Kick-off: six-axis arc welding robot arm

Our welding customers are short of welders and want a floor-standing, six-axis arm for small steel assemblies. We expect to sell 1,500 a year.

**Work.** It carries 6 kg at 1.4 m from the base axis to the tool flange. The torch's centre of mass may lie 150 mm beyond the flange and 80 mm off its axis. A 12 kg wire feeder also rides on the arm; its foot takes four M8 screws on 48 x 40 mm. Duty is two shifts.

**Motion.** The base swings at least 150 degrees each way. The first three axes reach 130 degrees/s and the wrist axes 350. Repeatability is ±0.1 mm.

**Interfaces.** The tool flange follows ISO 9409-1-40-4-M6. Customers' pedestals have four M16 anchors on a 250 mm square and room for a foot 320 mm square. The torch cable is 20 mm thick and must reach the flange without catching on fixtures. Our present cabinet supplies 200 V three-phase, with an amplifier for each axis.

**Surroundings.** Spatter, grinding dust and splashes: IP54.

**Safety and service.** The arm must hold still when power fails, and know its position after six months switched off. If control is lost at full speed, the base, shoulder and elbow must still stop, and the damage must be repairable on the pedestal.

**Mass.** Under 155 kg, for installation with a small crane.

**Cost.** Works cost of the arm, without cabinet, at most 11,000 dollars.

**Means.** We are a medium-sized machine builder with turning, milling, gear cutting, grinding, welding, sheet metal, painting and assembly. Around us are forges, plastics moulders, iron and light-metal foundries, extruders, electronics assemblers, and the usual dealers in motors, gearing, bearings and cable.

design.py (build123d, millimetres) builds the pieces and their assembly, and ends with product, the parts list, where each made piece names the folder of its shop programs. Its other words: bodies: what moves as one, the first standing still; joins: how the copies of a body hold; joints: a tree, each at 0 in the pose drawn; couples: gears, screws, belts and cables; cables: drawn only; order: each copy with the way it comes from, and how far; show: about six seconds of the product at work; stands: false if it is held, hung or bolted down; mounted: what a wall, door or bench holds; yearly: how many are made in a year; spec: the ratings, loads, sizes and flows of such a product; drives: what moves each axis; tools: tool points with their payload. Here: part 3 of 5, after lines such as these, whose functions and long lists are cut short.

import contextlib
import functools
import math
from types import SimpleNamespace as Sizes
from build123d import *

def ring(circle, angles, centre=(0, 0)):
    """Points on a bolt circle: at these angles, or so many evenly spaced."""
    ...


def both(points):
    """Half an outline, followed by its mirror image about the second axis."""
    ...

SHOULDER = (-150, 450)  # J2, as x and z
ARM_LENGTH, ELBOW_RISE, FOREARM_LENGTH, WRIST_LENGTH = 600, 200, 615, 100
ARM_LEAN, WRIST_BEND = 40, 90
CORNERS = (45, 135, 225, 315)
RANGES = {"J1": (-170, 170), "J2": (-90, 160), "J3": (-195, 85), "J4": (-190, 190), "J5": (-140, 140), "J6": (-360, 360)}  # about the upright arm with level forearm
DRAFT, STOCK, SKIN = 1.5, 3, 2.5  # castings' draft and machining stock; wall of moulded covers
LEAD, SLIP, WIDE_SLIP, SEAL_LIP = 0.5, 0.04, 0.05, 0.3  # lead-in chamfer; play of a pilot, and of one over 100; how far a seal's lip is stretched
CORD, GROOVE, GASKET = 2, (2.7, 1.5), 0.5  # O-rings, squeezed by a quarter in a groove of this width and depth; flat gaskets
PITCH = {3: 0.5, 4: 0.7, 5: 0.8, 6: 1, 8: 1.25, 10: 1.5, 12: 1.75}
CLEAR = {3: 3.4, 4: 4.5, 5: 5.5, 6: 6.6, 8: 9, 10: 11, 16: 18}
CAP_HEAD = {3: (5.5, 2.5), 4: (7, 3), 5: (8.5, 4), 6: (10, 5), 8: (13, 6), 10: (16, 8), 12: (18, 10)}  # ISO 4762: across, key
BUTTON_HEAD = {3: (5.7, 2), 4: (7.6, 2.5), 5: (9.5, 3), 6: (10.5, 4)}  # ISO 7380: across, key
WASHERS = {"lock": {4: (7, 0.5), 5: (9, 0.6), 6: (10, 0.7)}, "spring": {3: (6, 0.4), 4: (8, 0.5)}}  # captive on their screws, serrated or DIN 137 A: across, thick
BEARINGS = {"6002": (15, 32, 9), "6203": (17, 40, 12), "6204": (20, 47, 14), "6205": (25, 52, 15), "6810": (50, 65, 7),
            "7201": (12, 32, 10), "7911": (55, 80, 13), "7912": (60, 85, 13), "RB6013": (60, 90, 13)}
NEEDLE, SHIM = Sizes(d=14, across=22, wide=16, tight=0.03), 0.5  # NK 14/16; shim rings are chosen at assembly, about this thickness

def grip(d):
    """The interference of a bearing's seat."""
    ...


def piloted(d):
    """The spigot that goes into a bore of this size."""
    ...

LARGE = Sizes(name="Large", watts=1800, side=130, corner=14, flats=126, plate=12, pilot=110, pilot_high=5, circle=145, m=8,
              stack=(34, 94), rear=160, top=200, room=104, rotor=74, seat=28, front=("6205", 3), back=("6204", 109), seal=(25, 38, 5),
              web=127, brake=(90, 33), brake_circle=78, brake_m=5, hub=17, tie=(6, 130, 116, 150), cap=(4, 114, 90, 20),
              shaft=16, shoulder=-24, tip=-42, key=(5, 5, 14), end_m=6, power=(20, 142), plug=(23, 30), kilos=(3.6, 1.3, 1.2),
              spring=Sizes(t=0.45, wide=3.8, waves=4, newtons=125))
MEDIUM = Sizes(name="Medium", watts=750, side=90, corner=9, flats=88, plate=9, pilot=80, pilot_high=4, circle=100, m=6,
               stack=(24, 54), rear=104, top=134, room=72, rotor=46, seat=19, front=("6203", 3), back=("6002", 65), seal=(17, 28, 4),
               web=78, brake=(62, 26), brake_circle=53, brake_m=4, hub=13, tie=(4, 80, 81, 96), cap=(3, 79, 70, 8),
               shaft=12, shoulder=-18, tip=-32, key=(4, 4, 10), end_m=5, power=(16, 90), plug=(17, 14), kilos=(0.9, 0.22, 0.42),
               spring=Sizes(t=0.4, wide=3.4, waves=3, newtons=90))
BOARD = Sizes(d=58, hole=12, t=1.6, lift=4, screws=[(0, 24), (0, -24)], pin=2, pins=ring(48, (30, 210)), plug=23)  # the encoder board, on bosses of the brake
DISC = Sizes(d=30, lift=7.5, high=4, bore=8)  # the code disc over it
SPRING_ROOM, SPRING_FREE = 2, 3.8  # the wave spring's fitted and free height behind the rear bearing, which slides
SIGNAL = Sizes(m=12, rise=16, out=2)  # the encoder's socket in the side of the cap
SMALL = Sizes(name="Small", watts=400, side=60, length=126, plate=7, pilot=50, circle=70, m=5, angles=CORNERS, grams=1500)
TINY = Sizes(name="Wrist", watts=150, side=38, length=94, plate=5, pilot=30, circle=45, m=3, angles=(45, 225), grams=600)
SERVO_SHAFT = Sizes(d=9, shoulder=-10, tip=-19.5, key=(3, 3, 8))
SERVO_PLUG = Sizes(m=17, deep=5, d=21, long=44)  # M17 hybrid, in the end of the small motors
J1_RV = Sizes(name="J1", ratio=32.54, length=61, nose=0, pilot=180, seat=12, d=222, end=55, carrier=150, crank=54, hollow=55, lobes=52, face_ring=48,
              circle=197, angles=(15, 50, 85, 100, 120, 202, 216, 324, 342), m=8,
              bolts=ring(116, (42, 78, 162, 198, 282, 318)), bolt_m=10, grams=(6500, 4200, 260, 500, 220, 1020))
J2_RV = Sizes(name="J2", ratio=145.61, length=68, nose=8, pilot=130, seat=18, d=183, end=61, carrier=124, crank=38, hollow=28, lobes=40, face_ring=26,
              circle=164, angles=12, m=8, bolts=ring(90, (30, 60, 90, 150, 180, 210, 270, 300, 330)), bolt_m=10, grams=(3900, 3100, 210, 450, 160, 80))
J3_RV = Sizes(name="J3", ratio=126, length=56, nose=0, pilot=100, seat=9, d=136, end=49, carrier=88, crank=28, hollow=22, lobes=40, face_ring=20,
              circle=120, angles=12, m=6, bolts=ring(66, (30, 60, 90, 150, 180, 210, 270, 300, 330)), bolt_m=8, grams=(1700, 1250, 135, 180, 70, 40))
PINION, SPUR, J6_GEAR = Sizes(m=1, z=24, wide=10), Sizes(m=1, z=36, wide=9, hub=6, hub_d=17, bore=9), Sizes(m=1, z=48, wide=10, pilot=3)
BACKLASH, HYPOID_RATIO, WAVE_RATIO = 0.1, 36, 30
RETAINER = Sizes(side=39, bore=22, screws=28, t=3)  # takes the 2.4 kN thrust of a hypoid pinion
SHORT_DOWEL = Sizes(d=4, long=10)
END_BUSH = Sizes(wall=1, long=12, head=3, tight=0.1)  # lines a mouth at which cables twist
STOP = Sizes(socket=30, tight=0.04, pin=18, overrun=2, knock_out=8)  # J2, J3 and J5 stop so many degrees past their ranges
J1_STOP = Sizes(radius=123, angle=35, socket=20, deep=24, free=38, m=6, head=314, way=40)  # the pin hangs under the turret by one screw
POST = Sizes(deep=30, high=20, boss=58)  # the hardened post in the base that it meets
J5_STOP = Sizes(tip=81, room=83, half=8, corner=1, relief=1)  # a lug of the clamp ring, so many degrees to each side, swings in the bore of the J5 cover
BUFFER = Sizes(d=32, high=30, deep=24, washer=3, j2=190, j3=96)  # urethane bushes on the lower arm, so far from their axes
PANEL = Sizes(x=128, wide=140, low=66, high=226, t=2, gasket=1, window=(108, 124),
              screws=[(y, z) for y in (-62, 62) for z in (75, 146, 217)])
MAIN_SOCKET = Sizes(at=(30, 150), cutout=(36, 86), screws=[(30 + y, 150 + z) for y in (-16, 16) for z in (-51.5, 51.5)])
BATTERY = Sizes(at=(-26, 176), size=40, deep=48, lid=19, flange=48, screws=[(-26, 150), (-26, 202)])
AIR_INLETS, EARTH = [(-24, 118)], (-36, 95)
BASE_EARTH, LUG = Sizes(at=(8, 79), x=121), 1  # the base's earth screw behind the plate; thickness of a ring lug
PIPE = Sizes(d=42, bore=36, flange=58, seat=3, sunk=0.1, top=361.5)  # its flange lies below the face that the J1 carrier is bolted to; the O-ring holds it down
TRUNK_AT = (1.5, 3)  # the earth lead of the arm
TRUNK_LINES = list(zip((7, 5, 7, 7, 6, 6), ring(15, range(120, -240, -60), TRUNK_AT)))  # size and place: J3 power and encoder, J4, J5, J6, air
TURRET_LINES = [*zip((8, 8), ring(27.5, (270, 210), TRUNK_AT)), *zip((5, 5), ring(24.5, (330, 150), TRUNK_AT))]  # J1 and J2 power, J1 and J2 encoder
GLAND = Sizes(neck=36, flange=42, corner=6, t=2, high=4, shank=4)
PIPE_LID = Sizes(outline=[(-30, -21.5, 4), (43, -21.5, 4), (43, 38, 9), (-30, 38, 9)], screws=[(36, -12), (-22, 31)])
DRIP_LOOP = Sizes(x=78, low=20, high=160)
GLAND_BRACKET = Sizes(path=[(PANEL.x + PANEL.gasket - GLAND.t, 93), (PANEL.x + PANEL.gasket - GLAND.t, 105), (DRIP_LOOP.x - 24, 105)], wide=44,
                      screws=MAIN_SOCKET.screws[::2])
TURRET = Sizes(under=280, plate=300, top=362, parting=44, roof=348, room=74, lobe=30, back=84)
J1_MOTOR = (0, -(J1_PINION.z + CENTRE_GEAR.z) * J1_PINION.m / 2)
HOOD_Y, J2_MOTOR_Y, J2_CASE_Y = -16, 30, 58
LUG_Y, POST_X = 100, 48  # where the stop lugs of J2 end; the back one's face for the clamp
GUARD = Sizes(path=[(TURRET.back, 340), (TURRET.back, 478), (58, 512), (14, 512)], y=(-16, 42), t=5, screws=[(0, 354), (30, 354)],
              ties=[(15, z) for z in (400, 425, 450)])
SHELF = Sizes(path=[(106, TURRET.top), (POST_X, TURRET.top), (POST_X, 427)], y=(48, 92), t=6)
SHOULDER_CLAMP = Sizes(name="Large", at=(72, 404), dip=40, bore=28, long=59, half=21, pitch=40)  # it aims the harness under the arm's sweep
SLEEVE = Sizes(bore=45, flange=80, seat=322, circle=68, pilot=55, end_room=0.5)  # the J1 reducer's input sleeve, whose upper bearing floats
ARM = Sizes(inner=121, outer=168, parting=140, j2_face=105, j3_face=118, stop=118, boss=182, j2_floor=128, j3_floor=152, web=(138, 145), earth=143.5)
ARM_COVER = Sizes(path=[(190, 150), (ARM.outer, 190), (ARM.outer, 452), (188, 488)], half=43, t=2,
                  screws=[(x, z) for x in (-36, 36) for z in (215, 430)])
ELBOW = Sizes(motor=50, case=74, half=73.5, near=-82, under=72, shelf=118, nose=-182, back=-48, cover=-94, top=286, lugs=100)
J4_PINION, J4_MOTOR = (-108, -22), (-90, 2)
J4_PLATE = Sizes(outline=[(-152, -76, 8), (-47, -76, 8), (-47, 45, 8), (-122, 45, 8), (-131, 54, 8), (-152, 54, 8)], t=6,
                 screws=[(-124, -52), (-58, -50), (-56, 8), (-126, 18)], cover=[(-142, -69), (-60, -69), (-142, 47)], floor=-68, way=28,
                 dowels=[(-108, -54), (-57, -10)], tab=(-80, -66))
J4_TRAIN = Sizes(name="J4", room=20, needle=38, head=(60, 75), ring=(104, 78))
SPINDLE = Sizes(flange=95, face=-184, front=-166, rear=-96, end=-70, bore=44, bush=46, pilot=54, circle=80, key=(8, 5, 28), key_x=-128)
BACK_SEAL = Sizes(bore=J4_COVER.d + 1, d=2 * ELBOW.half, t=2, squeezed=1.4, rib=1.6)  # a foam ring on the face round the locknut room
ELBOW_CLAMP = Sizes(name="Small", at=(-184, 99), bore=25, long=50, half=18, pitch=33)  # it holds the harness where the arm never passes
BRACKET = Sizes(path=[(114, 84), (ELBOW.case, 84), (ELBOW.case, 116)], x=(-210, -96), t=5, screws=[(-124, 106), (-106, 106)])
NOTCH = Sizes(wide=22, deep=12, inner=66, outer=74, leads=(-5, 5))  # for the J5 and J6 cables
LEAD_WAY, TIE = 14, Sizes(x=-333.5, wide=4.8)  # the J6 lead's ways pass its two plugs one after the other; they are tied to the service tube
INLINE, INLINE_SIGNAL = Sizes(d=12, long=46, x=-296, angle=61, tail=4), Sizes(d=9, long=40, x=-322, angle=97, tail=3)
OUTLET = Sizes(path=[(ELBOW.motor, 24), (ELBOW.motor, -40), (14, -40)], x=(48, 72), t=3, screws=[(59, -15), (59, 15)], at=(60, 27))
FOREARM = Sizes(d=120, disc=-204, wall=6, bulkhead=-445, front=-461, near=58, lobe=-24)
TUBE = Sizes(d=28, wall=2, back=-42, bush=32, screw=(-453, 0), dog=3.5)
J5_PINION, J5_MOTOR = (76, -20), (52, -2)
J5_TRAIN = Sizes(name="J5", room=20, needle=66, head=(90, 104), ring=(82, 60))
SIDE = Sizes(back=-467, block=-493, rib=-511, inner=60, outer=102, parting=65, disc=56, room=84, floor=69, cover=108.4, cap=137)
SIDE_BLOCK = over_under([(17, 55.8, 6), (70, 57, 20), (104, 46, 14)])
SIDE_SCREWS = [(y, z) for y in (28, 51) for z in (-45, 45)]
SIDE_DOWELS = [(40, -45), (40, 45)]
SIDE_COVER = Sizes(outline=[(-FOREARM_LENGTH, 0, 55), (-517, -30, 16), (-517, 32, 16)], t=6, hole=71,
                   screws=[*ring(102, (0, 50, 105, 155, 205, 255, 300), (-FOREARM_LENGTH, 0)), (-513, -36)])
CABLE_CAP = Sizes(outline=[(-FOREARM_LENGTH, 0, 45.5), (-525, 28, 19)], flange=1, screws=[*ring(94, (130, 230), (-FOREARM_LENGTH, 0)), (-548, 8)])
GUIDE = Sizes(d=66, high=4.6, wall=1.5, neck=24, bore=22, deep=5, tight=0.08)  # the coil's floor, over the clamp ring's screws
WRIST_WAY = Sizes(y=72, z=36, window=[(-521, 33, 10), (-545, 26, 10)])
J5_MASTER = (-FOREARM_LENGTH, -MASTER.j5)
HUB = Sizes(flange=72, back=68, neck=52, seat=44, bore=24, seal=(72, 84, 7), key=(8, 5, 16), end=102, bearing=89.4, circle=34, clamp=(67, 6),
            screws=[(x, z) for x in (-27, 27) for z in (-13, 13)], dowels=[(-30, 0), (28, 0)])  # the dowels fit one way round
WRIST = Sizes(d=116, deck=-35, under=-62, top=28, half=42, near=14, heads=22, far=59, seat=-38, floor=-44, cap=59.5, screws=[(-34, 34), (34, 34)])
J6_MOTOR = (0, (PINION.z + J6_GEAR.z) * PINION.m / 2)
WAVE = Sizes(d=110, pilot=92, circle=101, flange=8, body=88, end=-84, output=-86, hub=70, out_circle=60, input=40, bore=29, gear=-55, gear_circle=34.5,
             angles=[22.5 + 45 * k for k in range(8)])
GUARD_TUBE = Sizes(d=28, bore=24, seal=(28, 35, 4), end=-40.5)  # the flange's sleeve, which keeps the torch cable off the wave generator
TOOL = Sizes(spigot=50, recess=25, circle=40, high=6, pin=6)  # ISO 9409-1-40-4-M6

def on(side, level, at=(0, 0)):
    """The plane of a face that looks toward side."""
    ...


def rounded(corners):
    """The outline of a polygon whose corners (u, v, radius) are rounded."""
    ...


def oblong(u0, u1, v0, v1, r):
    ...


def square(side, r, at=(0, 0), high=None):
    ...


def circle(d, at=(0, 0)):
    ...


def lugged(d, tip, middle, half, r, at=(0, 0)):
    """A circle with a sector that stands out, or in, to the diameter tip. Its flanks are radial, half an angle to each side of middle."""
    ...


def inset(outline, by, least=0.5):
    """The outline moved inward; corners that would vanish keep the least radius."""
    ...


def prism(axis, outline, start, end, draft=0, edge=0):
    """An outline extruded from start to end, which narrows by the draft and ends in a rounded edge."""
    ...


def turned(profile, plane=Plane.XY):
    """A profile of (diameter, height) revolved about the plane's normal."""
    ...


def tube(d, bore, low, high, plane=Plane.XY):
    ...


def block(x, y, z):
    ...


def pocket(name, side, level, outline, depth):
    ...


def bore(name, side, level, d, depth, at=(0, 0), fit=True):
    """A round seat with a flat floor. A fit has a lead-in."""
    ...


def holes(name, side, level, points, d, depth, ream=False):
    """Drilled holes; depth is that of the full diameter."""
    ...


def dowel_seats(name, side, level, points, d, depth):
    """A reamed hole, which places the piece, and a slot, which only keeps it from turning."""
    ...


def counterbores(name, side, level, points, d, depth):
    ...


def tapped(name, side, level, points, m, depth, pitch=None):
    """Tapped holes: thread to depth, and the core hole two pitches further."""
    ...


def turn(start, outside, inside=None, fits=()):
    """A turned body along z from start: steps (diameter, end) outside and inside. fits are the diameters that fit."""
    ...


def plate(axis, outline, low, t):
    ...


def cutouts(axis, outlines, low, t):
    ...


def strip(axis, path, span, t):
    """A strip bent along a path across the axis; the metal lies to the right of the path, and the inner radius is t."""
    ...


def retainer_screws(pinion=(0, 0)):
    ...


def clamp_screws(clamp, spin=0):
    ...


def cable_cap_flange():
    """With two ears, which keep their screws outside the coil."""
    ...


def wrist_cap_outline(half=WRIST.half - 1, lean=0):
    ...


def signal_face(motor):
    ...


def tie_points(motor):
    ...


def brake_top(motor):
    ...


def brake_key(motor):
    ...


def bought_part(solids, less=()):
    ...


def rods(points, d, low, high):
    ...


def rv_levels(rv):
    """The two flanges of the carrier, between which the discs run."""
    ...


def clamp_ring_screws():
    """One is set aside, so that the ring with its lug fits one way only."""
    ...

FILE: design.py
def make_tool_flange():
    """ISO 9409-1-40-4-M6. z runs from the face into the wrist."""
    back, end, shoulder = WRIST_LENGTH + WAVE.output, WRIST_LENGTH + GUARD_TUBE.end, TOOL.high + 1
    screws = ring(WAVE.out_circle, WAVE.angles)
    with BuildPart() as part:
        turn(0, [(TOOL.spigot, shoulder), (WAVE.hub + 2, back), (32 - SLIP, back + 2.5), (GUARD_TUBE.d, end)], [(TOOL.recess, TOOL.high), (GUARD_TUBE.bore, end)],
             fits=(TOOL.spigot, TOOL.recess))
        tapped("tool screws", "-Z", 0, ring(TOOL.circle, CORNERS), 6, 9)
        holes("tool pin", "-Z", 0, ring(TOOL.circle, 1), TOOL.pin, 8, ream=True)
        counterbores("screw seats", "-Z", shoulder, screws, 8, 4)
        holes("reducer screws", "-Z", shoulder + 4, screws, CLEAR[4], 4)
        holes("reducer dowel", "-Z", shoulder, ring(WAVE.out_circle, 1), SHORT_DOWEL.d, 8, ream=True)
    return part.part


def make_j1_buffer():
    with BuildPart() as part:
        turn(-J1_STOP.deep, [(J1_STOP.socket - SLIP, 0), (STOP.pin, J1_STOP.free)])
        tapped("holding screw", "-Z", -J1_STOP.deep, [(0, 0)], J1_STOP.m, 12)
    return part.part


def make_stop_pin():
    with BuildPart() as part:
        turn(-BUFFER.deep, [(STOP.socket + STOP.tight, 0), (STOP.pin, BUFFER.high)], fits=(STOP.socket + STOP.tight,))
        tapped("washer screw", "+Z", BUFFER.high, [(0, 0)], 6, 12)
    return part.part


def make_service_tube():
    with BuildPart() as part:
        turn(0, [(TUBE.d, TUBE.back - FOREARM.front)], [(TUBE.d - 2 * TUBE.wall, TUBE.back - FOREARM.front)])
        holes("set screw's dog", "-X", -TUBE.d / 2, [(0, TUBE.screw[0] - FOREARM.front)], TUBE.dog + 0.1, TUBE.wall + 1)
    return part.part


# ---- Plates and sheet metal

def make_j5_cover():
    """It clamps the bearing's outer ring, which stands 0.4 proud, so that its gasket is squeezed by a fifth. A sector in its bore stops J5."""
    low = SIDE.cover - SIDE_COVER.t
    stop = lugged(J5_STOP.room, SIDE_COVER.hole, 0, 180 - RANGES["J5"][1] - STOP.overrun - J5_STOP.half, J5_STOP.corner, (-FOREARM_LENGTH, 0))
    with BuildPart() as part:
        plate("Y", SIDE_COVER.outline, low, SIDE_COVER.t)
        cutouts("Y", [stop, WRIST_WAY.window[::-1]], low, SIDE_COVER.t)
        holes("side arm screws and mastering", "+Y", SIDE.cover, [*SIDE_COVER.screws, J5_MASTER], CLEAR[4], SIDE_COVER.t + 1)
        tapped("cable cap", "+Y", SIDE.cover, CABLE_CAP.screws, 4, SIDE_COVER.t + 2)
    return part.part


def make_j5_clamp_ring():
    """Its stop lug points the way of the tool flange, and is relieved over the bearing's outer ring."""
    d, t = HUB.clamp
    with BuildPart() as part:
        plate("Z", lugged(d, J5_STOP.tip, 90, J5_STOP.half, J5_STOP.corner), 0, t)
        pocket("lug relief", "-Z", 0, oblong(-16, 16, d / 2 - 1, d / 2 + 15, 6), J5_STOP.relief)
        cutouts("Z", [circle(GUIDE.neck - 1)], 0, t)
        bore("coil guide", "+Z", t, GUIDE.neck, t + 0.5)
        holes("hub screws", "+Z", t, clamp_ring_screws(), CLEAR[5], t + 1)
    return part.part


def make_j5_gasket():
    with BuildPart() as part:
        plate("Y", SIDE_COVER.outline, SIDE.outer, GASKET)
        cutouts("Y", [circle(BEARINGS["RB6013"][1] + 1, (-FOREARM_LENGTH, 0)), WRIST_WAY.window[::-1], *(circle(CLEAR[4], p) for p in [*SIDE_COVER.screws, J5_MASTER])], SIDE.outer, GASKET)
    return part.part


def make_cable_cap_gasket():
    with BuildPart() as part:
        plate("Y", cable_cap_flange(), SIDE.cover, GASKET)
        cutouts("Y", [circle(J5_STOP.room, (-FOREARM_LENGTH, 0)), WRIST_WAY.window[::-1], *(circle(8.5, p) for p in SIDE_COVER.screws[:2]),
                      *(circle(CLEAR[4], p) for p in CABLE_CAP.screws)], SIDE.cover, GASKET)
    return part.part


def make_back_cover_gasket():
    """Closed-cell and self-adhesive; it runs on over the grommet in the cable notch."""
    with BuildPart() as part:
        plate("X", circle(BACK_SEAL.d, (0, ELBOW_RISE)), ELBOW.back, BACK_SEAL.t)
        cutouts("X", [circle(BACK_SEAL.bore, (0, ELBOW_RISE))], ELBOW.back, BACK_SEAL.t)
    return part.part


def make_wrist_gasket():
    with BuildPart() as part:
        plate("Z", wrist_cap_outline(), WRIST.top, GASKET)
        cutouts("Z", [square(TINY.side + 2, 6.5, J6_MOTOR), *(circle(CLEAR[4], p) for p in WRIST.screws)], WRIST.top, GASKET)
    return part.part


def make_bearing_retainer():
    with BuildPart() as part:
        plate("Z", square(RETAINER.side, 6), 0, RETAINER.t)
        cutouts("Z", [circle(RETAINER.bore), *(circle(CLEAR[3], p) for p in retainer_screws())], 0, RETAINER.t)
    return part.part


def make_j4_motor_plate():
    low = ELBOW.under - J4_PLATE.t
    with BuildPart() as part:
        plate("Z", rounded(J4_PLATE.outline), low, J4_PLATE.t)
        cutouts("Z", [circle(SMALL.pilot - 1, J4_MOTOR), *(circle(CLEAR[4], p) for p in J4_PLATE.screws)], low, J4_PLATE.t)
        bore("motor pilot", "-Z", low, SMALL.pilot, J4_PLATE.t + 0.5, J4_MOTOR)
        tapped("motor", "-Z", low, ring(SMALL.circle, CORNERS, J4_MOTOR), SMALL.m, 8)
        tapped("motor cover", "-Z", low, J4_PLATE.cover, 4, 8)
        dowel_seats("dowel", "-Z", low, J4_PLATE.dowels, SHORT_DOWEL.d, J4_PLATE.t + 2)
    return part.part


def make_j5_motor_plate():
    t = FOREARM.front - SIDE.back
    with BuildPart() as part:
        plate("X", rounded(SIDE_BLOCK), SIDE.back, t)
        cutouts("X", [circle(SMALL.pilot - 1, J5_MOTOR), circle(LEAD_WAY, (WRIST_WAY.y, WRIST_WAY.z)), *(circle(CLEAR[6], p) for p in SIDE_SCREWS)], SIDE.back, t)
        bore("motor pilot", "+X", FOREARM.front, SMALL.pilot, t + 0.5, J5_MOTOR)
        dowel_seats("dowel", "+X", FOREARM.front, SIDE_DOWELS, 5, t + 2)
        tapped("motor", "+X", FOREARM.front, ring(SMALL.circle, CORNERS, J5_MOTOR), SMALL.m, 8)
    return part.part


def panel_outline():
    return oblong(-PANEL.wide / 2, PANEL.wide / 2, PANEL.low, PANEL.high, 6)


def make_connector_plate():
    low = PANEL.x + PANEL.gasket
    with BuildPart() as part:
        plate("X", panel_outline(), low, PANEL.t)
        cutouts("X", [square(MAIN_SOCKET.cutout[0], 2, MAIN_SOCKET.at, MAIN_SOCKET.cutout[1]), square(BATTERY.size + 0.6, 3, BATTERY.at), circle(CLEAR[5], EARTH),
                      *(circle(12.4, p) for p in AIR_INLETS), *(circle(CLEAR[4], p) for p in [*PANEL.screws, *MAIN_SOCKET.screws, *BATTERY.screws])], low, PANEL.t)
    return part.part


def make_connector_gasket():
    with BuildPart() as part:
        plate("X", panel_outline(), PANEL.x, PANEL.gasket)
        cutouts("X", [square(PANEL.window[0], 11, (0, (PANEL.low + PANEL.high) / 2), PANEL.window[1]), *(circle(CLEAR[4], p) for p in PANEL.screws)], PANEL.x, PANEL.gasket)
    return part.part


def make_pipe_lid():
    """It carries the gland, which its square hole turns with the turret."""
    with BuildPart() as part:
        plate("Z", rounded(PIPE_LID.outline), TURRET.top, GLAND.t)
        cutouts("Z", [square(GLAND.neck, GLAND.corner), *(circle(CLEAR[4], p) for p in PIPE_LID.screws)], TURRET.top, GLAND.t)
    return part.part


def make_gland_bracket():
    (x, _), (_, z), y = *GLAND_BRACKET.path[:2], MAIN_SOCKET.at[0]
    with BuildPart() as part:
        strip("Y", GLAND_BRACKET.path, (y - GLAND_BRACKET.wide / 2, y + GLAND_BRACKET.wide / 2), GLAND.t)
        cutouts("Z", [square(GLAND.neck, GLAND.corner, (DRIP_LOOP.x, y))], z, GLAND.t)
        holes("main socket's screws", "+X", x + GLAND.t, GLAND_BRACKET.screws, CLEAR[4], GLAND.t + 0.5)
    return part.part


def make_harness_guard():
    with BuildPart() as part:
        strip("Y", GUARD.path, GUARD.y, GUARD.t)
        cutouts("X", [circle(CLEAR[6], p) for p in [*GUARD.screws, *GUARD.ties]], TURRET.back, GUARD.t)
    return part.part


def make_clamp_shelf():
    """It lies between the clamp and the turret, and keeps the harness off the casting's edge."""
    with BuildPart() as part:
        strip("Y", SHELF.path, SHELF.y, SHELF.t)
        cutouts("X", [circle(CLEAR[6], p) for p in clamp_screws(SHOULDER_CLAMP, 90 - SHOULDER_CLAMP.dip)], POST_X, SHELF.t)
    return part.part


def make_clamp_bracket():
    with BuildPart() as part:
        strip("X", BRACKET.path, BRACKET.x, BRACKET.t)
        cutouts("Y", [circle(CLEAR[6], p) for p in BRACKET.screws], ELBOW.case, BRACKET.t)
        tapped("clamp", "-Z", BRACKET.path[0][1], clamp_screws(ELBOW_CLAMP), 6, BRACKET.t + 2)
    return part.part


def make_outlet_bracket():
    with BuildPart() as part:
        strip("X", OUTLET.path, OUTLET.x, OUTLET.t)
        cutouts("Y", [circle(CLEAR[5], p) for p in OUTLET.screws], ELBOW.motor - OUTLET.t, OUTLET.t)
        cutouts("Z", [circle(12.4, OUTLET.at)], OUTLET.path[-1][1], OUTLET.t)
    return part.part


def make_harness_cover():
    with BuildPart() as part:
        strip("X", ARM_COVER.path, (-ARM_COVER.half, ARM_COVER.half), ARM_COVER.t)
        cutouts("Y", [circle(CLEAR[6], p) for p in ARM_COVER.screws], ARM.outer, ARM_COVER.t)
    return part.part


# ---- Standard parts

def hexagon(flats, low, high):
    return prism("Z", rounded([(*p, 0) for p in ring(flats / math.cos(math.pi / 6), 6)]), low, high)


def shank(m, length):
    tip = min(0.12 * m, 0.6)
    return [(0, -length), (m - 2 * tip, -length), (m, tip - length), (m, 0)]


def make_cap_screw(m, length):
    d, key = CAP_HEAD[m]
    return bought_part(turned([*shank(m, length), (d, 0), (d, 0.9 * m), (0.9 * d, m), (0, m)]), [hexagon(key, 0.45 * m, m + 1)])


def make_washer_screw(m, length, washer):
    """A cap screw with its captive washer, which is dished when free and lies flat on z = 0 when it is tight."""
    d, t = WASHERS[washer][m]
    return bought_part([Pos(0, 0, t) * make_cap_screw(m, length), turned([(0, 0), (d, 0), (d, t - 0.2), (m + 2, t), (0, t)])])


def make_button_screw(m, length):
    d, key = BUTTON_HEAD[m]
    return bought_part(turned([*shank(m, length), (d, 0), (d, 0.08 * m), (0.9 * d, 0.22 * m), (1.2 * key, 0.55 * m), (0, 0.55 * m)]), [hexagon(key, 0.2 * m, m)])


def make_set_screw(m, length):
    """ISO 4028, with a long dog point."""
    neck = m / 2 - length
    return bought_part(turned([(0, -length), (TUBE.dog, -length), (TUBE.dog, neck), (m, neck + 0.7), (m, 0), (0, 0)]), [hexagon(m / 2, -0.6 * m, 1)])


def make_nut(m, flats, high):
    return bought_part(hexagon(flats, 0, high), [tube(m, 0, -1, high + 1)])


def make_washer(bore_d, d, t):
    return bought_part(tube(d, bore_d, 0, t))


def make_dowel(d, length):
    return bought_part(turned([(0, 0), (0.8 * d, 0), (d, 0.1 * d), (d, length - 0.1 * d), (0.8 * d, length), (0, length)]))


def make_diamond_pin(d, length):
    """Its lower half is a round shank, which is pressed in; the upper keeps two lands, toward +y and -y."""
    tight, head = d + 2 * grip(d), piloted(d)
    pin = turned([(0, 0), (0.8 * d, 0), (tight, 0.1 * d), (tight, length / 2), (head, length / 2), (head, length - 0.2 * d), (0.7 * d, length), (0, length)])
    lands = rounded(both([(0.1 * d, -0.55 * d, 0), (0.4 * d, 0, 0), (0.1 * d, 0.55 * d, 0)]))
    return bought_part(pin, [prism("Z", circle(2 * d), length / 2, length + 1) - prism("Z", lands, 0, length + 1)])


def make_key(key):
    """DIN 6885 A, along z, on a shaft whose surface is at x = 0."""
    w, h, length = key
    return bought_part(prism("X", [(0, (w - length) / 2, w / 2 - 0.01), (0, (length - w) / 2, w / 2 - 0.01)], -0.6 * h, 0.4 * h))


def make_inner_ring(number):
    d, across, wide = BEARINGS[number]
    return bought_part(tube(d + 0.32 * (across - d), d, 0, wide))


def make_outer_ring(number):
    d, across, wide = BEARINGS[number]
    inner = d + 0.34 * (across - d)
    return bought_part(turned([(inner, 0), (across - 0.6, 0), (across, 0.3), (across, wide - 0.3), (across - 0.6, wide), (inner, wide)]))


def make_lip_seal(d, across, wide):
    lip, across = d - SEAL_LIP, across + SEAL_LIP / 2
    return bought_part(turned([(d + 1, 0), (across, 0), (across, wide), (across - 2, wide), (across - 2, 1.2), (d + 3, 1.2), (d + 3, 0.8 * wide), (d + 1, 0.8 * wide), (lip, 0.6 * wide)]))


def make_o_ring(d):
    with BuildPart() as part:
        Torus((d + CORD) / 2, CORD / 2)
    return part.part


def make_end_bush(d):
    """It is pushed into a bore of this size up to z = 0, and gives it a round mouth."""
    way, seat, head = d - 2 * END_BUSH.wall, d + END_BUSH.tight, d + 2 * END_BUSH.head
    with BuildPart() as part:
        add(turned([(way, -END_BUSH.long), (seat, -END_BUSH.long), (seat, 0), (head, 0), (head, END_BUSH.head), (way, END_BUSH.head)]))
        fillet(part.edges().group_by(Axis.Z)[-1].sort_by(SortBy.RADIUS)[0], END_BUSH.head - 0.5)
    return part.part


def make_cover_grommet():
    """It hugs the J4 motor's plug; z = 0 is the outside of the wall."""
    d, hole = J4_PLATE.way, SERVO_PLUG.d - SEAL_LIP
    return bought_part(turned([(hole, -SKIN - 1.5), (d + 2, -SKIN - 1.5), (d + 3, -SKIN), (d, -SKIN), (d, 0), (d + 4, 0), (d + 3, 1.5), (hole, 1.5)]))


def make_notch_grommet():
    """Slit, to go round two cables; it lies in the elbow's frame."""
    x, half = (ELBOW.back - NOTCH.deep, ELBOW.back), NOTCH.wide / 2
    body = [block(x, y, (ELBOW_RISE - half - more, ELBOW_RISE + half + more))
            for y, more in (((NOTCH.inner - 2, NOTCH.outer + 2), 0), ((NOTCH.inner - 2, NOTCH.inner), 2), ((NOTCH.outer, NOTCH.outer + 2), 2))]
    return bought_part(body, [tube(d, 0, 50, 90, on("+Y", 0, (sum(x) / 2, ELBOW_RISE + z))) for d, z in zip((7, 6), NOTCH.leads)])


def make_gland():
    """Slit from each hole outward. Its neck is pressed into a plate that lies on z = 0, and the lip of its shank runs in the cable pipe."""
    lip = turned([(0, -GLAND.shank), (PIPE.bore - 2, -GLAND.shank), (PIPE.bore + SEAL_LIP, -0.6 * GLAND.shank), (PIPE.bore - 2, 0), (0, 0)])
    body = [lip, prism("Z", square(GLAND.neck + SEAL_LIP, GLAND.corner), 0, GLAND.t), prism("Z", square(GLAND.flange, GLAND.corner + 3), GLAND.t, GLAND.t + GLAND.high)]
    return bought_part(body, [tube(d, 0, -10, 10, on("+Z", 0, p)) for d, p in [(3, TRUNK_AT), *TRUNK_LINES, *TURRET_LINES]])


def make_inline_plug(plug):
    """Plug and socket, mated."""
    d, long = plug.d, plug.long
    half = [(0, 0), (d - 4, 0), (d - 2, d / 2), (d, d / 2), (d, long / 2 - 0.5), (d - 1, long / 2 - 0.5)]
    return bought_part(turned([*half, *((across, long - z) for across, z in half[::-1])]))


def make_servo_plug():
    m, d, long, nose = SERVO_PLUG.m, SERVO_PLUG.d, SERVO_PLUG.long, 0.5 - SERVO_PLUG.deep
    return bought_part(turned([(0, nose), (m, nose), (m, 0), (d - 1, 0), (d, 0.5), (d, 20), (m, 22), (m, long - 8), (10, long), (0, long)]))


def inline_point(plug):
    return ring(TUBE.d + plug.d, [plug.angle])[0]


def make_cable_tie():
    """Round the service tube and the J6 plugs."""
    loop = [(0, 0, TUBE.d / 2), *((*inline_point(plug), plug.d / 2) for plug in (INLINE, INLINE_SIGNAL))]
    head = prism("Z", oblong(-TUBE.d / 2 - 5, -TUBE.d / 2 - 0.5, -3, 3, 1), -1, TIE.wide + 1)
    return bought_part([prism("Z", inset(loop, -1.2), 0, TIE.wide), head], [prism("Z", loop, -2, TIE.wide + 2)])


def make_locknut():
    """KM11, M55 x 2."""
    slots = [Rot(0, 0, 90 * k) * block((34.5, 40), (-3.5, 3.5), (-1, 12)) for k in range(4)]
    return bought_part(turned([(55, 0), (62.5, 0), (75, 3), (75, 11), (55, 11)]), slots)


def make_eye_bolt():
    """DIN 580, M10."""
    return bought_part([turned([*shank(10, 17), (25, 0), (25, 3), (16, 9), (0, 9)]), Solid.make_torus(17.5, 4.5, Plane((0, 0, 23), z_dir=(0, 1, 0)))])


def make_grease_plug():
    return bought_part(turned([*shank(8, 8), (13, 0), (13, 3), (11, 4), (0, 4)]), [hexagon(5, 0, 5)])


def make_socket(entry, thread, m):
    """A keyed round socket: it goes into its wall with one thread, and the plug's ring goes on the other."""
    body = turned([(0, -thread), (entry, -thread), (entry, 0), (entry + 5, 0), (entry + 5, 3), (m, 3), (m, 12), (m - 4, 12), (m - 4, 5), (0, 5)])
    return bought_part([body, block((m / 2 - 3, m / 2 - 1), (-0.7, 0.7), (4, 12))])


def plug_elbow(m):
    """How high the plug's outlet lies over the socket's seat, and how far it reaches along +x."""
    return 14 + 1.2 * m, 1.7 * m


def make_plug(m):
    high, reach = plug_elbow(m)
    nose = turned([(0, 0), (m + 1, 0), (m + 1, 0.55 * reach), (m + 4, 0.55 * reach), (m + 4, 0.8 * reach), (0.7 * m, reach), (0, reach)], Plane((0, 0, high), z_dir=(1, 0, 0)))
    stem = turned([(m, 4), (m + 6, 4), (m + 6, 16), (m + 2, 17), (m + 2, high + 0.35 * m), (0.7 * m, high + 0.6 * m), (0, high + 0.6 * m), (0, 12), (m, 12)])
    return bought_part([stem, nose])


def make_clamp_half(clamp):
    """DIN 3015; the harness runs along y."""
    ends = [(k * clamp.pitch / 2, 0) for k in (-1, 1)]
    return bought_part(prism("Z", square(clamp.long, 3, high=30), 0, clamp.half), [tube(clamp.bore, 0, -20, 20, on("+Y", 0, (0, 0))), *rods(ends, CLEAR[6], -1, clamp.half + 1)])


def make_main_socket():
    """Bulkhead housing of the cabinet's cable, with its insert and two levers; z is outward and y is up."""
    w, h = MAIN_SOCKET.cutout
    screws = [(y - MAIN_SOCKET.at[0], z - MAIN_SOCKET.at[1]) for y, z in MAIN_SOCKET.screws]
    levers = [prism("Z", oblong(-24, 24, k * 40 - 3, k * 40 + 3, 2), 12, 33) for k in (-1, 1)]
    body = [prism("Z", square(43, 4, high=114), 0, 5), prism("Z", square(42, 5, high=93), 4, 28), prism("Z", square(w - 1, 2, high=h - 1), -16, 1), *levers]
    return bought_part(body, [prism("Z", square(w, 2, high=h - 12), 20, 40), *rods(screws, 4, -1, 6), *rods([(x, y) for x in (-9, 0, 9) for y in range(-30, 31, 12)], 4, 10, 21)])


def cell_points():
    return [(x, y) for x in (-8, 8) for y in (-8, 8)]


def make_battery_case():
    """Panel holder for four AA cells, with contacts in its floor and lid; z is outward and y is up."""
    ears = [(y - BATTERY.at[0], z - BATTERY.at[1]) for y, z in BATTERY.screws]
    body = [prism("Z", square(BATTERY.size, 3), 6 - BATTERY.deep, 1), prism("Z", square(BATTERY.flange - 2, 5, high=62), 0, 5)]
    return bought_part(body, [*rods(cell_points(), 14.8, 10.7 - BATTERY.deep, 6), *rods(ears, 4, -1, 6), tube(4, 0, -5, 6)])


def make_battery_lid():
    """A cup over the cells, which stand 8 out of their case, where fingers take them."""
    lid = prism("Z", square(BATTERY.size + 2, 5), 5, BATTERY.lid, 0, 2).cut(*rods(cell_points(), 15, 4, BATTERY.lid - 3))
    return bought_part([lid, *rods(cell_points(), 6, 61 - BATTERY.deep, BATTERY.lid - 2)], [tube(CLEAR[4], 0, 0, BATTERY.lid + 1)])


def make_cell():
    return bought_part(turned([(0, 0), (13.5, 0), (14.3, 0.5), (14.3, 48.6), (13.5, 49.1), (5.1, 49.1), (5.1, 50.3), (0, 50.3)]))


def make_air_fitting():
    """Bulkhead push-in fitting for 6 mm tube."""
    return bought_part([turned([(4, -14), (12, -14), (12, 18), (10, 18), (10, 24), (4, 24)]), make_nut(11, 15, 7)])


# ---- Where the links stand
FLOOR = Location()
ARM_AT = Pos(SHOULDER[0], 0, SHOULDER[1]) * Rot(0, ARM_LEAN, 0)
ELBOW_AT = Pos((ARM_AT * Pos(0, 0, ARM_LENGTH)).position)
FOREARM_AT = ELBOW_AT * Pos(0, 0, ELBOW_RISE)
WRIST_AT = FOREARM_AT * Pos(-FOREARM_LENGTH, 0, 0) * Rot(0, 90 - WRIST_BEND, 0)

# ---- The parts list, and the order of assembly
YELLOW, GREY, BLACK, RED = "#f2cf1d paint", "#4a4c52 paint", "#17171a paint", "#d01f2b plastic"
PIECES, PLACES, BODIES, JOINS, ORDER, OPEN = {}, {}, {"base": []}, [], [], []


def at(frame, side, level, point=(0, 0), spin=0):
    """A place on a face of a link, with z outward."""
    return frame * on(side, level, point).location * Rot(0, 0, spin)


def way(place, x=0, y=0, z=1):
    return [round(v, 5) for v in (place * Pos(x, y, z)).position - place.position]


def where(place, x=0, y=0, z=0):
    return [round(v, 3) for v in (place * Pos(x, y, z)).position]


def toward(place, other):
    """The place, turned about its z until its x points at the other."""
    seen = (place.inverse() * other).position
    return place * Rot(0, 0, math.degrees(math.atan2(seen.Y, seen.X)))


def made(name, material, finish, **more):
    PIECES[name] = {"folder": name.lower().replace(" ", "_"), "material": material, "finish": finish, **more}


def bought(name, what, finish=None, material=None, grams=None, **more):
    PIECES[name] = {key: value for key, value in dict(bought=what, finish=finish, material=material, grams=grams, **more).items() if value}


def threads(points, m, start, end, male=False, pitch=None):
    return [{"male": male, "d": m, "pitch": pitch or PITCH[m], "from": [*p, start], "to": [*p, end]} for p in points]


def copy(name, place, body):
    PLACES.setdefault(name, []).append(place)
    BODIES.setdefault(body, []).append(label := f"{name}-{len(PLACES[name])}")
    return label


def step(labels, come=None, travel=0):
    (OPEN[-1] if OPEN else ORDER).append({"put": labels, **({"from": come, "travel": travel} if come else {})})
    return labels


def fit(name, place, body, come=None, travel=0, held=None):
    """Puts one piece, which comes from the way come; held is (copy, join)."""
    label = step([copy(name, place, body)], come, travel)[0]
    JOINS.extend([[label, *held]] if held else [])
    return label


@contextlib.contextmanager
def bench(name):
    """What is fitted inside is built aside, and is put later as @name."""
    OPEN.append([])
    yield
    ORDER.append({"group": name, "steps": OPEN.pop()})


def screws(m, length, places, body, button=False, deep=0, washer=None):
    name = f"{'Button screw' if button else 'Screw'} M{m}x{length}"
    if washer:
        name, (d, t) = f"{name} with {washer} washer", WASHERS[washer][m]
        kind = {"lock": "serrated lock washer", "spring": "DIN 137 A spring washer"}[washer]
        bought(name, f"DIN 912 cap screw M{m} x {length} with captive {kind} {d} x {t}", "blackened steel", "alloy steel 42CrMo4", threads=threads([(0, 0)], m, 0, t - length, True))
    else:
        bought(name, f"{'ISO7380' if button else 'ISO4762'} M{m}x{length}", "blackened steel")
    return step([copy(name, place, body) for place in places], way(places[0]), length + deep + 2)


def screw_on(m, length, frame, side, level, points, body, button=False, deep=0, washer=None):
    return screws(m, length, [at(frame, side, level, p) for p in points], body, button, deep, washer)


def bearing(number, place, outer_body, inner_body, come, travel, preload=0):
    size = BEARINGS[number]
    kinds = {"72": "matched, lightly preloaded 40 degree angular-contact ball", "79": "25 degree angular-contact ball", "RB": "preloaded crossed-roller"}
    stocked, kind = size[0] <= 25 and number[0] == "6", kinds.get(number[:2], "ball")
    for part, share in (("outer", 0.6), ("inner", 0.4)):
        bought(f"Bearing {number} {part} ring", f"BEARING {number}" if stocked else "sealed {} bearing {} ({} x {} x {})".format(kind, number, *size), "steel",
               None if stocked else "bearing steel 100Cr6", None if stocked else round(share * 0.0038 * (size[1] ** 2 - size[0] ** 2) * size[2]))
    return step([copy(f"Bearing {number} outer ring", place, outer_body), copy(f"Bearing {number} inner ring", place * Pos(0, 0, -preload), inner_body)], come, travel)


def seated(rings, housing, shaft):
    JOINS.extend([[rings[0], housing, "press"], [rings[1], shaft, "press"]])


def lip_seal(size, place, body, housing, come, travel):
    """place is the seal's closed back, with z toward the grease, whose pressure then closes the lip."""
    name = "Lip seal {}x{}x{}".format(*size)
    bought(name, "radial shaft seal {} x {} x {} NBR".format(*size), "black rubber", "rubber NBR")
    return fit(name, place, body, come, travel, (housing, "press"))


def o_ring(name, d, place, body, come, travel):
    """place is the face that squeezes it, with z toward the groove."""
    bought(name, f"ORING {d}x{CORD}", "black rubber")
    return fit(name, place * Pos(0, 0, GROOVE[1] - CORD / 2), body, come, travel)


def short_dowels(frame, side, level, points, body, holder):
    """Half of each is pressed into the face."""
    for place in (at(frame, side, level, p) for p in points):
        fit("Short dowel", place * Pos(0, 0, -SHORT_DOWEL.long / 2), body, way(place), 10, (holder, "press"))

def key(size, d, place, body):
    name = "Key {}x{}x{}".format(*size)
    bought(name, "parallel key DIN 6885 A {} x {} x {}".format(*size), "steel", "steel C45")
    return fit(name, place * Pos(d / 2, 0, 0), body, way(place, 1, 0, 0), size[1] + 2)


def grease_plugs(frame, side, level, points, body):
    places = [at(frame, side, level, p) for p in points]
    step([copy("Grease plug", place, body) for place in places], way(places[0]), 12)


def plug_places(motor, place, spins):
    """The seats of the power and the encoder socket, each turned the way its plug points."""
    seats = (motor.flats / 2 - 1, motor.power[1]), (signal_face(motor), motor.rear + GASKET + SIGNAL.rise)
    return [at(place, "+X", x, (0, z), spin) for (x, z), spin in zip(seats, spins)]


def build_motor(axis, motor, place, body, spin=0):
    """A motor from its flange backwards; spin turns its rotor."""
    size, rotor, up, down = motor.name, f"{axis} rotor", way(place), way(place, z=-1)
    shaft_at, top = place * Rot(0, 0, spin), brake_top(motor)
    flange = fit(f"{size} motor flange", place, body)
    front = bearing(motor.front[0], place * Pos(0, 0, motor.front[1]), body, rotor, up, 40)
    shaft = fit(f"{size} motor shaft", shaft_at, rotor, up, 90)
    seated(front, flange, shaft)
    lip_seal(motor.seal, at(place, "-Z", motor.seal[2] - motor.pilot_high), body, flange, down, 50)
    magnets = fit(f"{size} rotor", shaft_at, rotor, up, 150, (shaft, "glue"))
    back = bearing(motor.back[0], place * Pos(0, 0, motor.back[1]), body, rotor, up, 70)
    stator = fit(f"{size} stator", place, body, up, 160)
    key(brake_key(motor), motor.hub, shaft_at * Pos(0, 0, motor.web + 7.5), rotor)
    JOINS.append([back[1], shaft, "press"])
    fit(f"{size} wave spring", place * Pos(0, 0, motor.back[1] + BEARINGS[motor.back[0]][2]), body, up, 55)
    fit(f"{size} motor housing", place, body, up, 90)
    screw_on(*motor.tie[:2], place, "+Z", motor.tie[3], tie_points(motor), body)
    step([copy(f"{size} brake", place, body), copy(f"{size} brake disc", shaft_at, rotor)], up, 55)
    screw_on(motor.brake_m, 25, place, "+Z", motor.web + 16, ring(motor.brake_circle, (60, 180, 300)), body)
    fit(f"{size} cap gasket", place, body, up, 20)
    fit("Encoder board", place * Pos(0, 0, top + BOARD.lift), body, up, 20)
    screw_on(3, 8, place, "+Z", top + BOARD.lift + BOARD.t, BOARD.screws, body, True)
    fit("Code disc", shaft_at * Pos(0, 0, top + DISC.lift), rotor, up, 10)
    screw_on(4, 8, shaft_at, "+Z", top + DISC.lift + DISC.high + 1.5, [(0, 0)], rotor, True)
    fit(f"{size} encoder cap", place * Pos(0, 0, GASKET), body, up, 30)
    screw_on(motor.cap[0], 2 * motor.cap[0] + 4, place, "+Z", motor.rear + GASKET + 3, ring(motor.cap[1], CORNERS), body, washer="spring")
    for seat, name in zip(plug_places(motor, place, (0, 0)), (f"{size} power socket", "Encoder socket")):
        fit(name, seat, body, way(seat), 15)
    key(motor.key, motor.shaft, shaft_at * Pos(0, 0, (motor.tip + motor.shoulder) / 2), rotor)
    o_ring(f"{size} motor O-ring", motor.pilot, at(place, "-Z", 0), body, down, 50)
    return [stator, magnets]


def mount_motor(axis, motor, place, body, spins):
    step([f"@{axis} motor"], way(place), 60)
    screw_on(motor.m, {8: 25, 6: 20}[motor.m], place, "+Z", motor.plate - 1, ring(motor.circle, CORNERS), body)
    for seat, name in zip(plug_places(motor, place, spins), (f"{motor.name} power plug", "Encoder plug")):
        fit(name, seat, body, way(seat), 12)


def servo(axis, size, place, body, spin_to):
    """A finished motor, with a gap of its pinion toward the wheel at spin_to."""
    shaft_at = toward(place, spin_to) * Rot(0, 0, 180 / PINION.z)
    parts = [copy(f"{size.name} servo {part}", place, body) for part in ("case", "brake", "encoder")]
    parts = step([*parts, copy(f"{size.name} servo rotor", shaft_at, f"{axis} rotor")])
    return [parts[0], parts[-1]], shaft_at


def servo_pinion(axis, shaft_at):
    rotor, end, down = f"{axis} rotor", SERVO_SHAFT.shoulder - PINION.wide, way(shaft_at, z=-1)
    pinion = fit("Servo pinion", shaft_at * Pos(0, 0, end), rotor, down, 25)
    fit("Servo pinion washer", at(shaft_at, "-Z", end), rotor, down, 20)
    screw_on(3, 8, shaft_at, "-Z", end - 1.2, [(0, 0)], rotor, True)
    return pinion


def reducer(rv, case_at, case_body, carrier_at, carrier_body, input_gear=None, come=None, travel=0):
    low, a, b = rv_levels(rv)
    name = rv.name
    return step([copy(f"{name} reducer case", case_at, case_body), copy(f"{name} reducer carrier", carrier_at, carrier_body),
                 *(copy(f"{name} main bearing", case_at * Pos(0, 0, z), case_body) for z in (low, b)),
                 *(copy(f"{name} cycloid disc", carrier_at * Pos(0, 0, z), carrier_body) for z in (a + 0.1, (a + b) / 2 + 0.5)),
                 *(copy(f"{name} crankshaft", carrier_at * Pos(*p), carrier_body) for p in ring(2 * rv.crank, 3)), *filter(None, [input_gear])], come, travel)


def pinion_shaft(train, place, body, housing, motor_at):
    """A hypoid pinion with its spur gear; z points at the head, which a needle bearing carries. A back-to-back pair takes the thrust: the retainer clamps
    its outer rings, and the nut its inner rings, through the gear's hub. The shim on the shaft's shoulder sets the depth."""
    shaft, back, gear_at = f"{train.name} pinion shaft", way(place, z=-1), toward(place, motor_at)
    seat, wide = -SPUR.wide - SPUR.hub, BEARINGS["7201"][2]
    fit("Needle bearing", place * Pos(0, 0, train.needle), body, back, train.needle + 40, (housing, "press"))
    with bench(shaft):
        pinion = fit(f"{train.name} hypoid pinion", gear_at, shaft)
        fit("Pinion shim", place * Pos(0, 0, 2 * wide), shaft, back, 45)
        JOINS.extend([bearing("7201", place * Pos(0, 0, z), body, shaft, back, 45)[1], pinion, "press"] for z in (wide, 0))
    step([f"@{shaft}"], back, train.head[1] + 25)
    fit("Bearing retainer", at(place, "-Z", 0), body, back, 25)
    screw_on(3, 10, place, "-Z", -RETAINER.t, retainer_screws(), body, True, train.room)
    gear = fit("Spur gear", gear_at * Pos(0, 0, seat), shaft, back, 25)
    fit("Thin nut M8", at(gear_at, "-Z", seat), shaft, back, 10)
    return pinion, gear


def clamp(size, frame, side, level, spin, body, length):
    seat = at(frame, side, level, size.at, spin) * Pos(0, 0, size.half)
    fit(f"{size.name} clamp half", seat * Rot(0, 180, 0), body, way(seat), 10)
    fit(f"{size.name} clamp half", seat, body, way(seat), 10)
    screw_on(6, length, seat, "+Z", size.half, [(k * size.pitch / 2, 0) for k in (-1, 1)], body)
    return seat


def buffer(axis, place, arm):
    """A urethane bush on its pin, under a washer."""
    out = way(place)
    fit("Stop pin", place, "lower arm", out, BUFFER.deep + 5, (arm, "press"))
    bush = fit(f"{axis} buffer", place, "lower arm", out, BUFFER.high + 5)
    fit("Buffer washer", place * Pos(0, 0, BUFFER.high), "lower arm", out, 5)
    screw_on(6, 12, place, "+Z", BUFFER.high + BUFFER.washer, [(0, 0)], "lower arm", True)
    return bush


def earth_screw(place, body):
    fit("Ring lug", place, body, way(place), 10)
    screw_on(5, 8, place, "+Z", LUG, [(0, 0)], body)


def air_fitting(place, body, t):
    fitting = fit("Air fitting", place, body, way(place), 20)
    fit("Thin nut M12x1", at(place, "-Z", -t), body, way(place, z=-1), 15)
    return fitting


made("Base", "cast iron", GREY)
made("Turret", "ductile iron", YELLOW)
for name in ("Lower arm", "Elbow housing", "Forearm", "Side arm", "Wrist body"):
    made(name, "aluminium A356", YELLOW)
for name in ("Forearm cover", "Motor cover", "Cable cap", "Wrist cap"):
    made(name, "PC-ABS", "#f2cf1d plastic")
made("Back cover", "PC-ABS", "#17171a plastic")
made("Coil guide", "acetal (POM)", "black plastic")
for name in ("J1 pinion", "Centre gear", "Servo pinion", "Spur gear", "J6 gear"):
    made(name, "case-hardening steel 16MnCr5", "steel")
made("Cable pipe", "steel C45", "steel")
made("Spindle", "alloy steel 42CrMo4", "steel", threads=threads([(0, 0)], 55, SPINDLE.end, SPINDLE.end - 15, True, 2))
made("J5 hub", "alloy steel 42CrMo4", "steel")
for name in ("J1 buffer", "Stop pin"):
    made(name, "structural steel S355", "steel")
made("Tool flange", "steel C45", "blackened steel")
made("J4 bearing cover", "aluminium 6061-T6", "aluminium")
made("J5 cover", "aluminium 6061-T6", YELLOW)
made("Service tube", "aluminium 6063-T6", "black anodised aluminium")
for name in ("J4 motor plate", "J5 motor plate", "Harness guard"):
    made(name, "mild steel S235", YELLOW)
made("Harness cover", "steel DC01", YELLOW)
made("Connector plate", "steel DC01", BLACK)
made("Outlet bracket", "mild steel S235", BLACK)
for name in ("Clamp shelf", "Clamp bracket", "Bearing retainer", "J5 clamp ring"):
    made(name, "mild steel S235", "zinc steel")
for name in ("Connector gasket", "J5 gasket", "Cable cap gasket", "Wrist gasket", "Large cap gasket", "Medium cap gasket"):
    made(name, "rubber NBR", "black rubber")
made("Back cover gasket", "foam", "black rubber")
for name in ("Pipe lid", "Gland bracket"):
    made(name, "steel DC01", "zinc steel")
made("Encoder board", "FR4", "green plastic")
for motor in (LARGE, MEDIUM):
    size, top, entry, (m, amperes) = motor.name, brake_top(motor), motor.power[0], motor.plug
    made(f"{size} motor flange", "aluminium A356", BLACK)
    made(f"{size} motor housing", "aluminium A356", BLACK)
    made(f"{size} motor shaft", "steel C45", "steel")
    made(f"{size} encoder cap", "PC-ABS", RED)
    frameless = f"frameless servo motor, stator and rotor, 200 V {motor.watts} W"
    bought(f"{size} stator", frameless, BLACK, "steel", 1000 * motor.kilos[0])
    bought(f"{size} rotor", frameless, "steel", "steel", 1000 * motor.kilos[1])
    spring = f"wave spring washer for a bearing of {BEARINGS[motor.back[0]][1]} mm, {SPRING_FREE} high when free, {motor.spring.newtons} N at {SPRING_ROOM}"
    bought(f"{size} wave spring", spring, "steel", "spring steel", flexible=True)
    brake = f"spring-applied holding brake 24 V, {8 if motor is LARGE else 3} N m"
    bought(f"{size} brake", brake, "zinc steel", "steel", 900 * motor.kilos[2], threads=threads(BOARD.screws, 3, top + BOARD.lift, top - 4))
    bought(f"{size} brake disc", brake, "brown plastic", "steel", 100 * motor.kilos[2])
    bought(f"{size} power socket", f"keyed motor socket M{m}, 6 poles, 630 V {amperes} A, with M{entry} entry", "black plastic", "zinc", 2 * m,
           threads=threads([(0, 0)], entry, 0, -10, True, 1.5) + threads([(0, 0)], m, 3, 12, True, 1))
    bought(f"{size} power plug", f"keyed elbow plug M{m}, 6 poles, 630 V {amperes} A", "black plastic", "PA6", 4 * m, threads=threads([(0, 0)], m, 4, 12, False, 1))
bought("Encoder socket", "keyed signal socket M12, 8 poles", "black plastic", "zinc", 12, threads=threads([(0, 0)], 12, 0, -5, True, 1) + threads([(0, 0)], 12, 3, 12, True, 1))
bought("Encoder plug", "keyed elbow plug M12, 8 poles", "black plastic", "PA6", 20, threads=threads([(0, 0)], 12, 4, 12, False, 1))
bought("Code disc", "reflective absolute code disc 30 mm on its hub", "chrome", "aluminium 6061-T6", 4)
for size in (SMALL, TINY):
    unit = f"AC servo motor {size.side} mm, 200 V {size.watts} W, with 9 mm keyed shaft, oil seal, 24 V brake, absolute encoder and {'M17 hybrid socket' if size is SMALL else 'high-flex hybrid lead'}"
    bought(f"{size.name} servo case", unit, BLACK, "aluminium", round(0.66 * size.grams))
    bought(f"{size.name} servo rotor", unit, "steel", "steel", round(0.2 * size.grams), threads=threads([(0, 0)], 3, SERVO_SHAFT.tip, SERVO_SHAFT.tip + 9))
    bought(f"{size.name} servo brake", unit, "zinc steel", "steel", round(0.09 * size.grams))
    bought(f"{size.name} servo encoder", unit, RED, "PBT-GF30", round(0.05 * size.grams))
PIECES["Small servo encoder"]["threads"] = threads([(0, 0)], SERVO_PLUG.m, SMALL.length, SMALL.length - SERVO_PLUG.deep, False, 1)
for rv in (J1_RV, J2_RV, J3_RV):
    unit = f"two-stage cycloidal reducer {rv.d} mm, ratio {rv.ratio}, with main bearings and output seal"
    case_threads = threads([(x, -y) for x, y in ring(rv.circle, rv.angles)], rv.m, rv.seat, rv.seat + 22) if rv is J1_RV else None
    carrier_threads = None if rv is J1_RV else threads(rv.bolts, rv.bolt_m, rv.length, rv_levels(rv)[2] + 2)
    bought(f"{rv.name} reducer case", unit, BLACK, "steel", rv.grams[0], threads=case_threads)
    bought(f"{rv.name} reducer carrier", unit, "blackened steel", "steel", rv.grams[1], threads=carrier_threads)
    for part, grams in zip(("main bearing", "cycloid disc", "crankshaft", "input gear"), rv.grams[2:]):
        bought(f"{rv.name} {part}", unit, "steel", "steel", grams)
PIECES["J1 input gear"]["threads"] = threads(ring(SLEEVE.circle, 6), 5, SLEEVE.seat, SLEEVE.seat - 10)
for train, grams in ((J4_TRAIN, 820), (J5_TRAIN, 310)):
    unit = f"lapped hypoid reducer set {train.ring[0]} mm, ratio {HYPOID_RATIO}"
    seat = -SPUR.wide - SPUR.hub
    bought(f"{train.name} ring gear", unit, "steel", "steel", grams)
    bought(f"{train.name} hypoid pinion", unit, "steel", "steel", train.head[1] + 10, threads=threads([(0, 0)], 8, seat - 4.3, seat + 0.5, True))
unit = f"hollow strain wave reducer, size 25, ratio {WAVE_RATIO}, with crossed-roller output bearing and its seal, and an open input"
bought("J6 reducer case", unit, "blackened steel", "steel", 480)
bought("J6 reducer output", unit, "blackened steel", "steel", 300, threads=threads(ring(WAVE.out_circle, WAVE.angles), 4, WAVE.output, WAVE.output + 9))
bought("J6 wave generator", unit, "steel", "steel", 160, threads=threads(ring(WAVE.gear_circle, 4), 3, WAVE.gear, WAVE.gear - 8))
bought("Locknut", "self-locking shaft nut KM11, M55 x 2", "steel", "steel C45", 160, threads=threads([(0, 0)], 55, 0, 11, False, 2))
bought("Thin nut M8", "ISO4035 M8")
bought("Thin nut M12x1", "ISO4035 M12x1")
bought("Nut M5", "ISO4032 M5")
bought("Dowel", "ISO2338 5x20")
bought("Stop post", f"hardened dowel pin {J1_STOP.socket} h8 x {POST.deep + POST.high}", "blackened steel", "bearing steel 100Cr6")
bought("Short dowel", f"ISO2338 {SHORT_DOWEL.d}x{SHORT_DOWEL.long}")
bought("Diamond pin", f"ground diamond locating pin {SHORT_DOWEL.d} x {SHORT_DOWEL.long}, shank p6, relieved head d6", "steel", "bearing steel 100Cr6")
bought("J1 pinion washer", "shaft end washer 6.6 x 22 x 3", "steel", "steel C45")
bought("Servo pinion washer", "shaft end washer 3.4 x 12 x 1.2", "steel", "steel C45")
bought("Buffer washer", "shaft end washer 6.6 x 22 x 3", "blackened steel", "steel C45")
bought("Needle bearing", "needle roller bearing NK 14/16 (14 x 22 x 16)", "steel", "bearing steel 100Cr6", 21)
for name, size in (("Pinion shim", "12 x 18"), ("Ring gear shim", "60 x 68"), ("Preload shim", "55 x 63")):
    bought(name, f"shim ring {size} x {SHIM}", "steel", "spring steel")
for name, d in (("Spindle end bush", SPINDLE.bush), ("Pipe end bush", PIPE.bore)):
    bought(name, f"push-in conduit end bush for a bore of {d}", "black plastic", "HDPE")
bought("Tube bush", "polymer sleeve bearing 28 x 32 x 6", "black plastic", "POM")
bought("Set screw M5x12", "set screw with dog point, M5 x 12 (DIN 915)", "blackened steel", "steel C45", threads=threads([(0, 0)], 5, 0, -8.8, True))
bought("Ring lug", "ring lug M5 with toothed face", "zinc steel", "brass C360")
bought("Inline plug", "keyed push-pull plug and socket 12 mm, 6 poles, 250 V 7 A, mated on the cable", "chrome", "brass C360", 25)
bought("Inline signal plug", "keyed push-pull plug and socket 9 mm, 5 poles, 50 V 2 A, mated on the cable", "chrome", "brass C360", 14)
bought("Servo plug", "keyed hybrid plug M17 with cable clamp, 3 poles and earth for 630 V 14 A, 7 signal poles for 63 V 3.6 A", "black plastic", "zinc", 50, threads=threads([(0, 0)], SERVO_PLUG.m, 0, 0.5 - SERVO_PLUG.deep, True, 1))
bought("Cable tie", "cable tie 4.8 x 160", "black plastic", "PA6", flexible=True)
bought("Grommet", "slit cable grommet 6 x 14 x 6", "black rubber", "rubber NBR")
bought("Gland", f"slit cable gland insert {GLAND.neck} x {GLAND.neck} for 11 cables, IP54", "black rubber", "rubber NBR")
bought("Cover grommet", f"grommet {SERVO_PLUG.d} x {J4_PLATE.way}, for a wall of {SKIN}", "black rubber", "rubber NBR")
bought("Notch grommet", "slit grommet insert 22 x 12, for cables of 6 and 7", "black rubber", "rubber NBR")
bought("Eye bolt", "lifting eye bolt DIN 580 M10", "zinc steel", "steel C45", 110, threads=threads([(0, 0)], 10, 0, -17, True))
bought("Grease plug", "sealing screw plug M8", "blackened steel", "steel C45", threads=threads([(0, 0)], 8, 0, -8, True))
for name in ("J2 buffer", "J3 buffer"):
    bought(name, f"urethane bush {STOP.pin} x {BUFFER.d} x {BUFFER.high}, 95 Shore A", "black rubber", "rubber PU")
for size in (SHOULDER_CLAMP, ELBOW_CLAMP):
    bought(f"{size.name} clamp half", f"pipe clamp shell DIN 3015, {size.bore} mm", "black plastic", "PP")
bought("Main socket", "modular bulkhead connector 16B, 72 poles in clip-in inserts of 20 x 15 and earth, 250 V 16 A, for the cabinet's cable", "#8f9296 paint", "aluminium", 260,
       threads=threads([(y - MAIN_SOCKET.at[0], z - MAIN_SOCKET.at[1]) for y, z in MAIN_SOCKET.screws], 4, 0, 5))
holder = "panel battery holder for four AA cells, 6 V, with 0.5 A resettable fuse and brass inserts"
bought("Battery case", holder, "black plastic", "ABS", 70,
       threads=threads([(y - BATTERY.at[0], z - BATTERY.at[1]) for y, z in BATTERY.screws], 4, 0, 5) + threads([(0, 0)], 4, 5, -5))
bought("Battery lid", "lid of the battery holder, with contact springs", "black plastic", "ABS", 15)
bought("Cell", "CELL AA")
bought("Air fitting", "bulkhead push-in fitting for 6 mm tube, M12 x 1", "brass", "brass C360", 30, threads=threads([(0, 0)], 12, 0, -14, True, 1))

UP, DOWN, FAR, NEAR, BACK, FRONT = [0, 0, 1], [0, 0, -1], [0, 1, 0], [0, -1, 0], [1, 0, 0], [-1, 0, 0]
J1_MOTOR_AT = at(FLOOR, "+Z", TURRET.top, J1_MOTOR)
J2_MOTOR_AT = at(FLOOR, "-Y", J2_MOTOR_Y, SHOULDER, -90)
J3_MOTOR_AT = at(ELBOW_AT, "-Y", ELBOW.motor)
J4_MOTOR_AT = at(ELBOW_AT, "-Z", ELBOW.under - J4_PLATE.t, J4_MOTOR)
J5_MOTOR_AT = at(FOREARM_AT, "+X", FOREARM.front, J5_MOTOR)
J6_MOTOR_AT = at(WRIST_AT, "+Z", WRIST.seat, J6_MOTOR)
J4_PINION_AT = at(ELBOW_AT, "+Z", ELBOW.under + J4_TRAIN.room, J4_PINION)
J5_PINION_AT = at(FOREARM_AT, "-X", SIDE.back - J5_TRAIN.room, J5_PINION)
SPINDLE_AT = at(FOREARM_AT, "+X", 0)
HUB_AT = at(WRIST_AT, "+Y", 0)
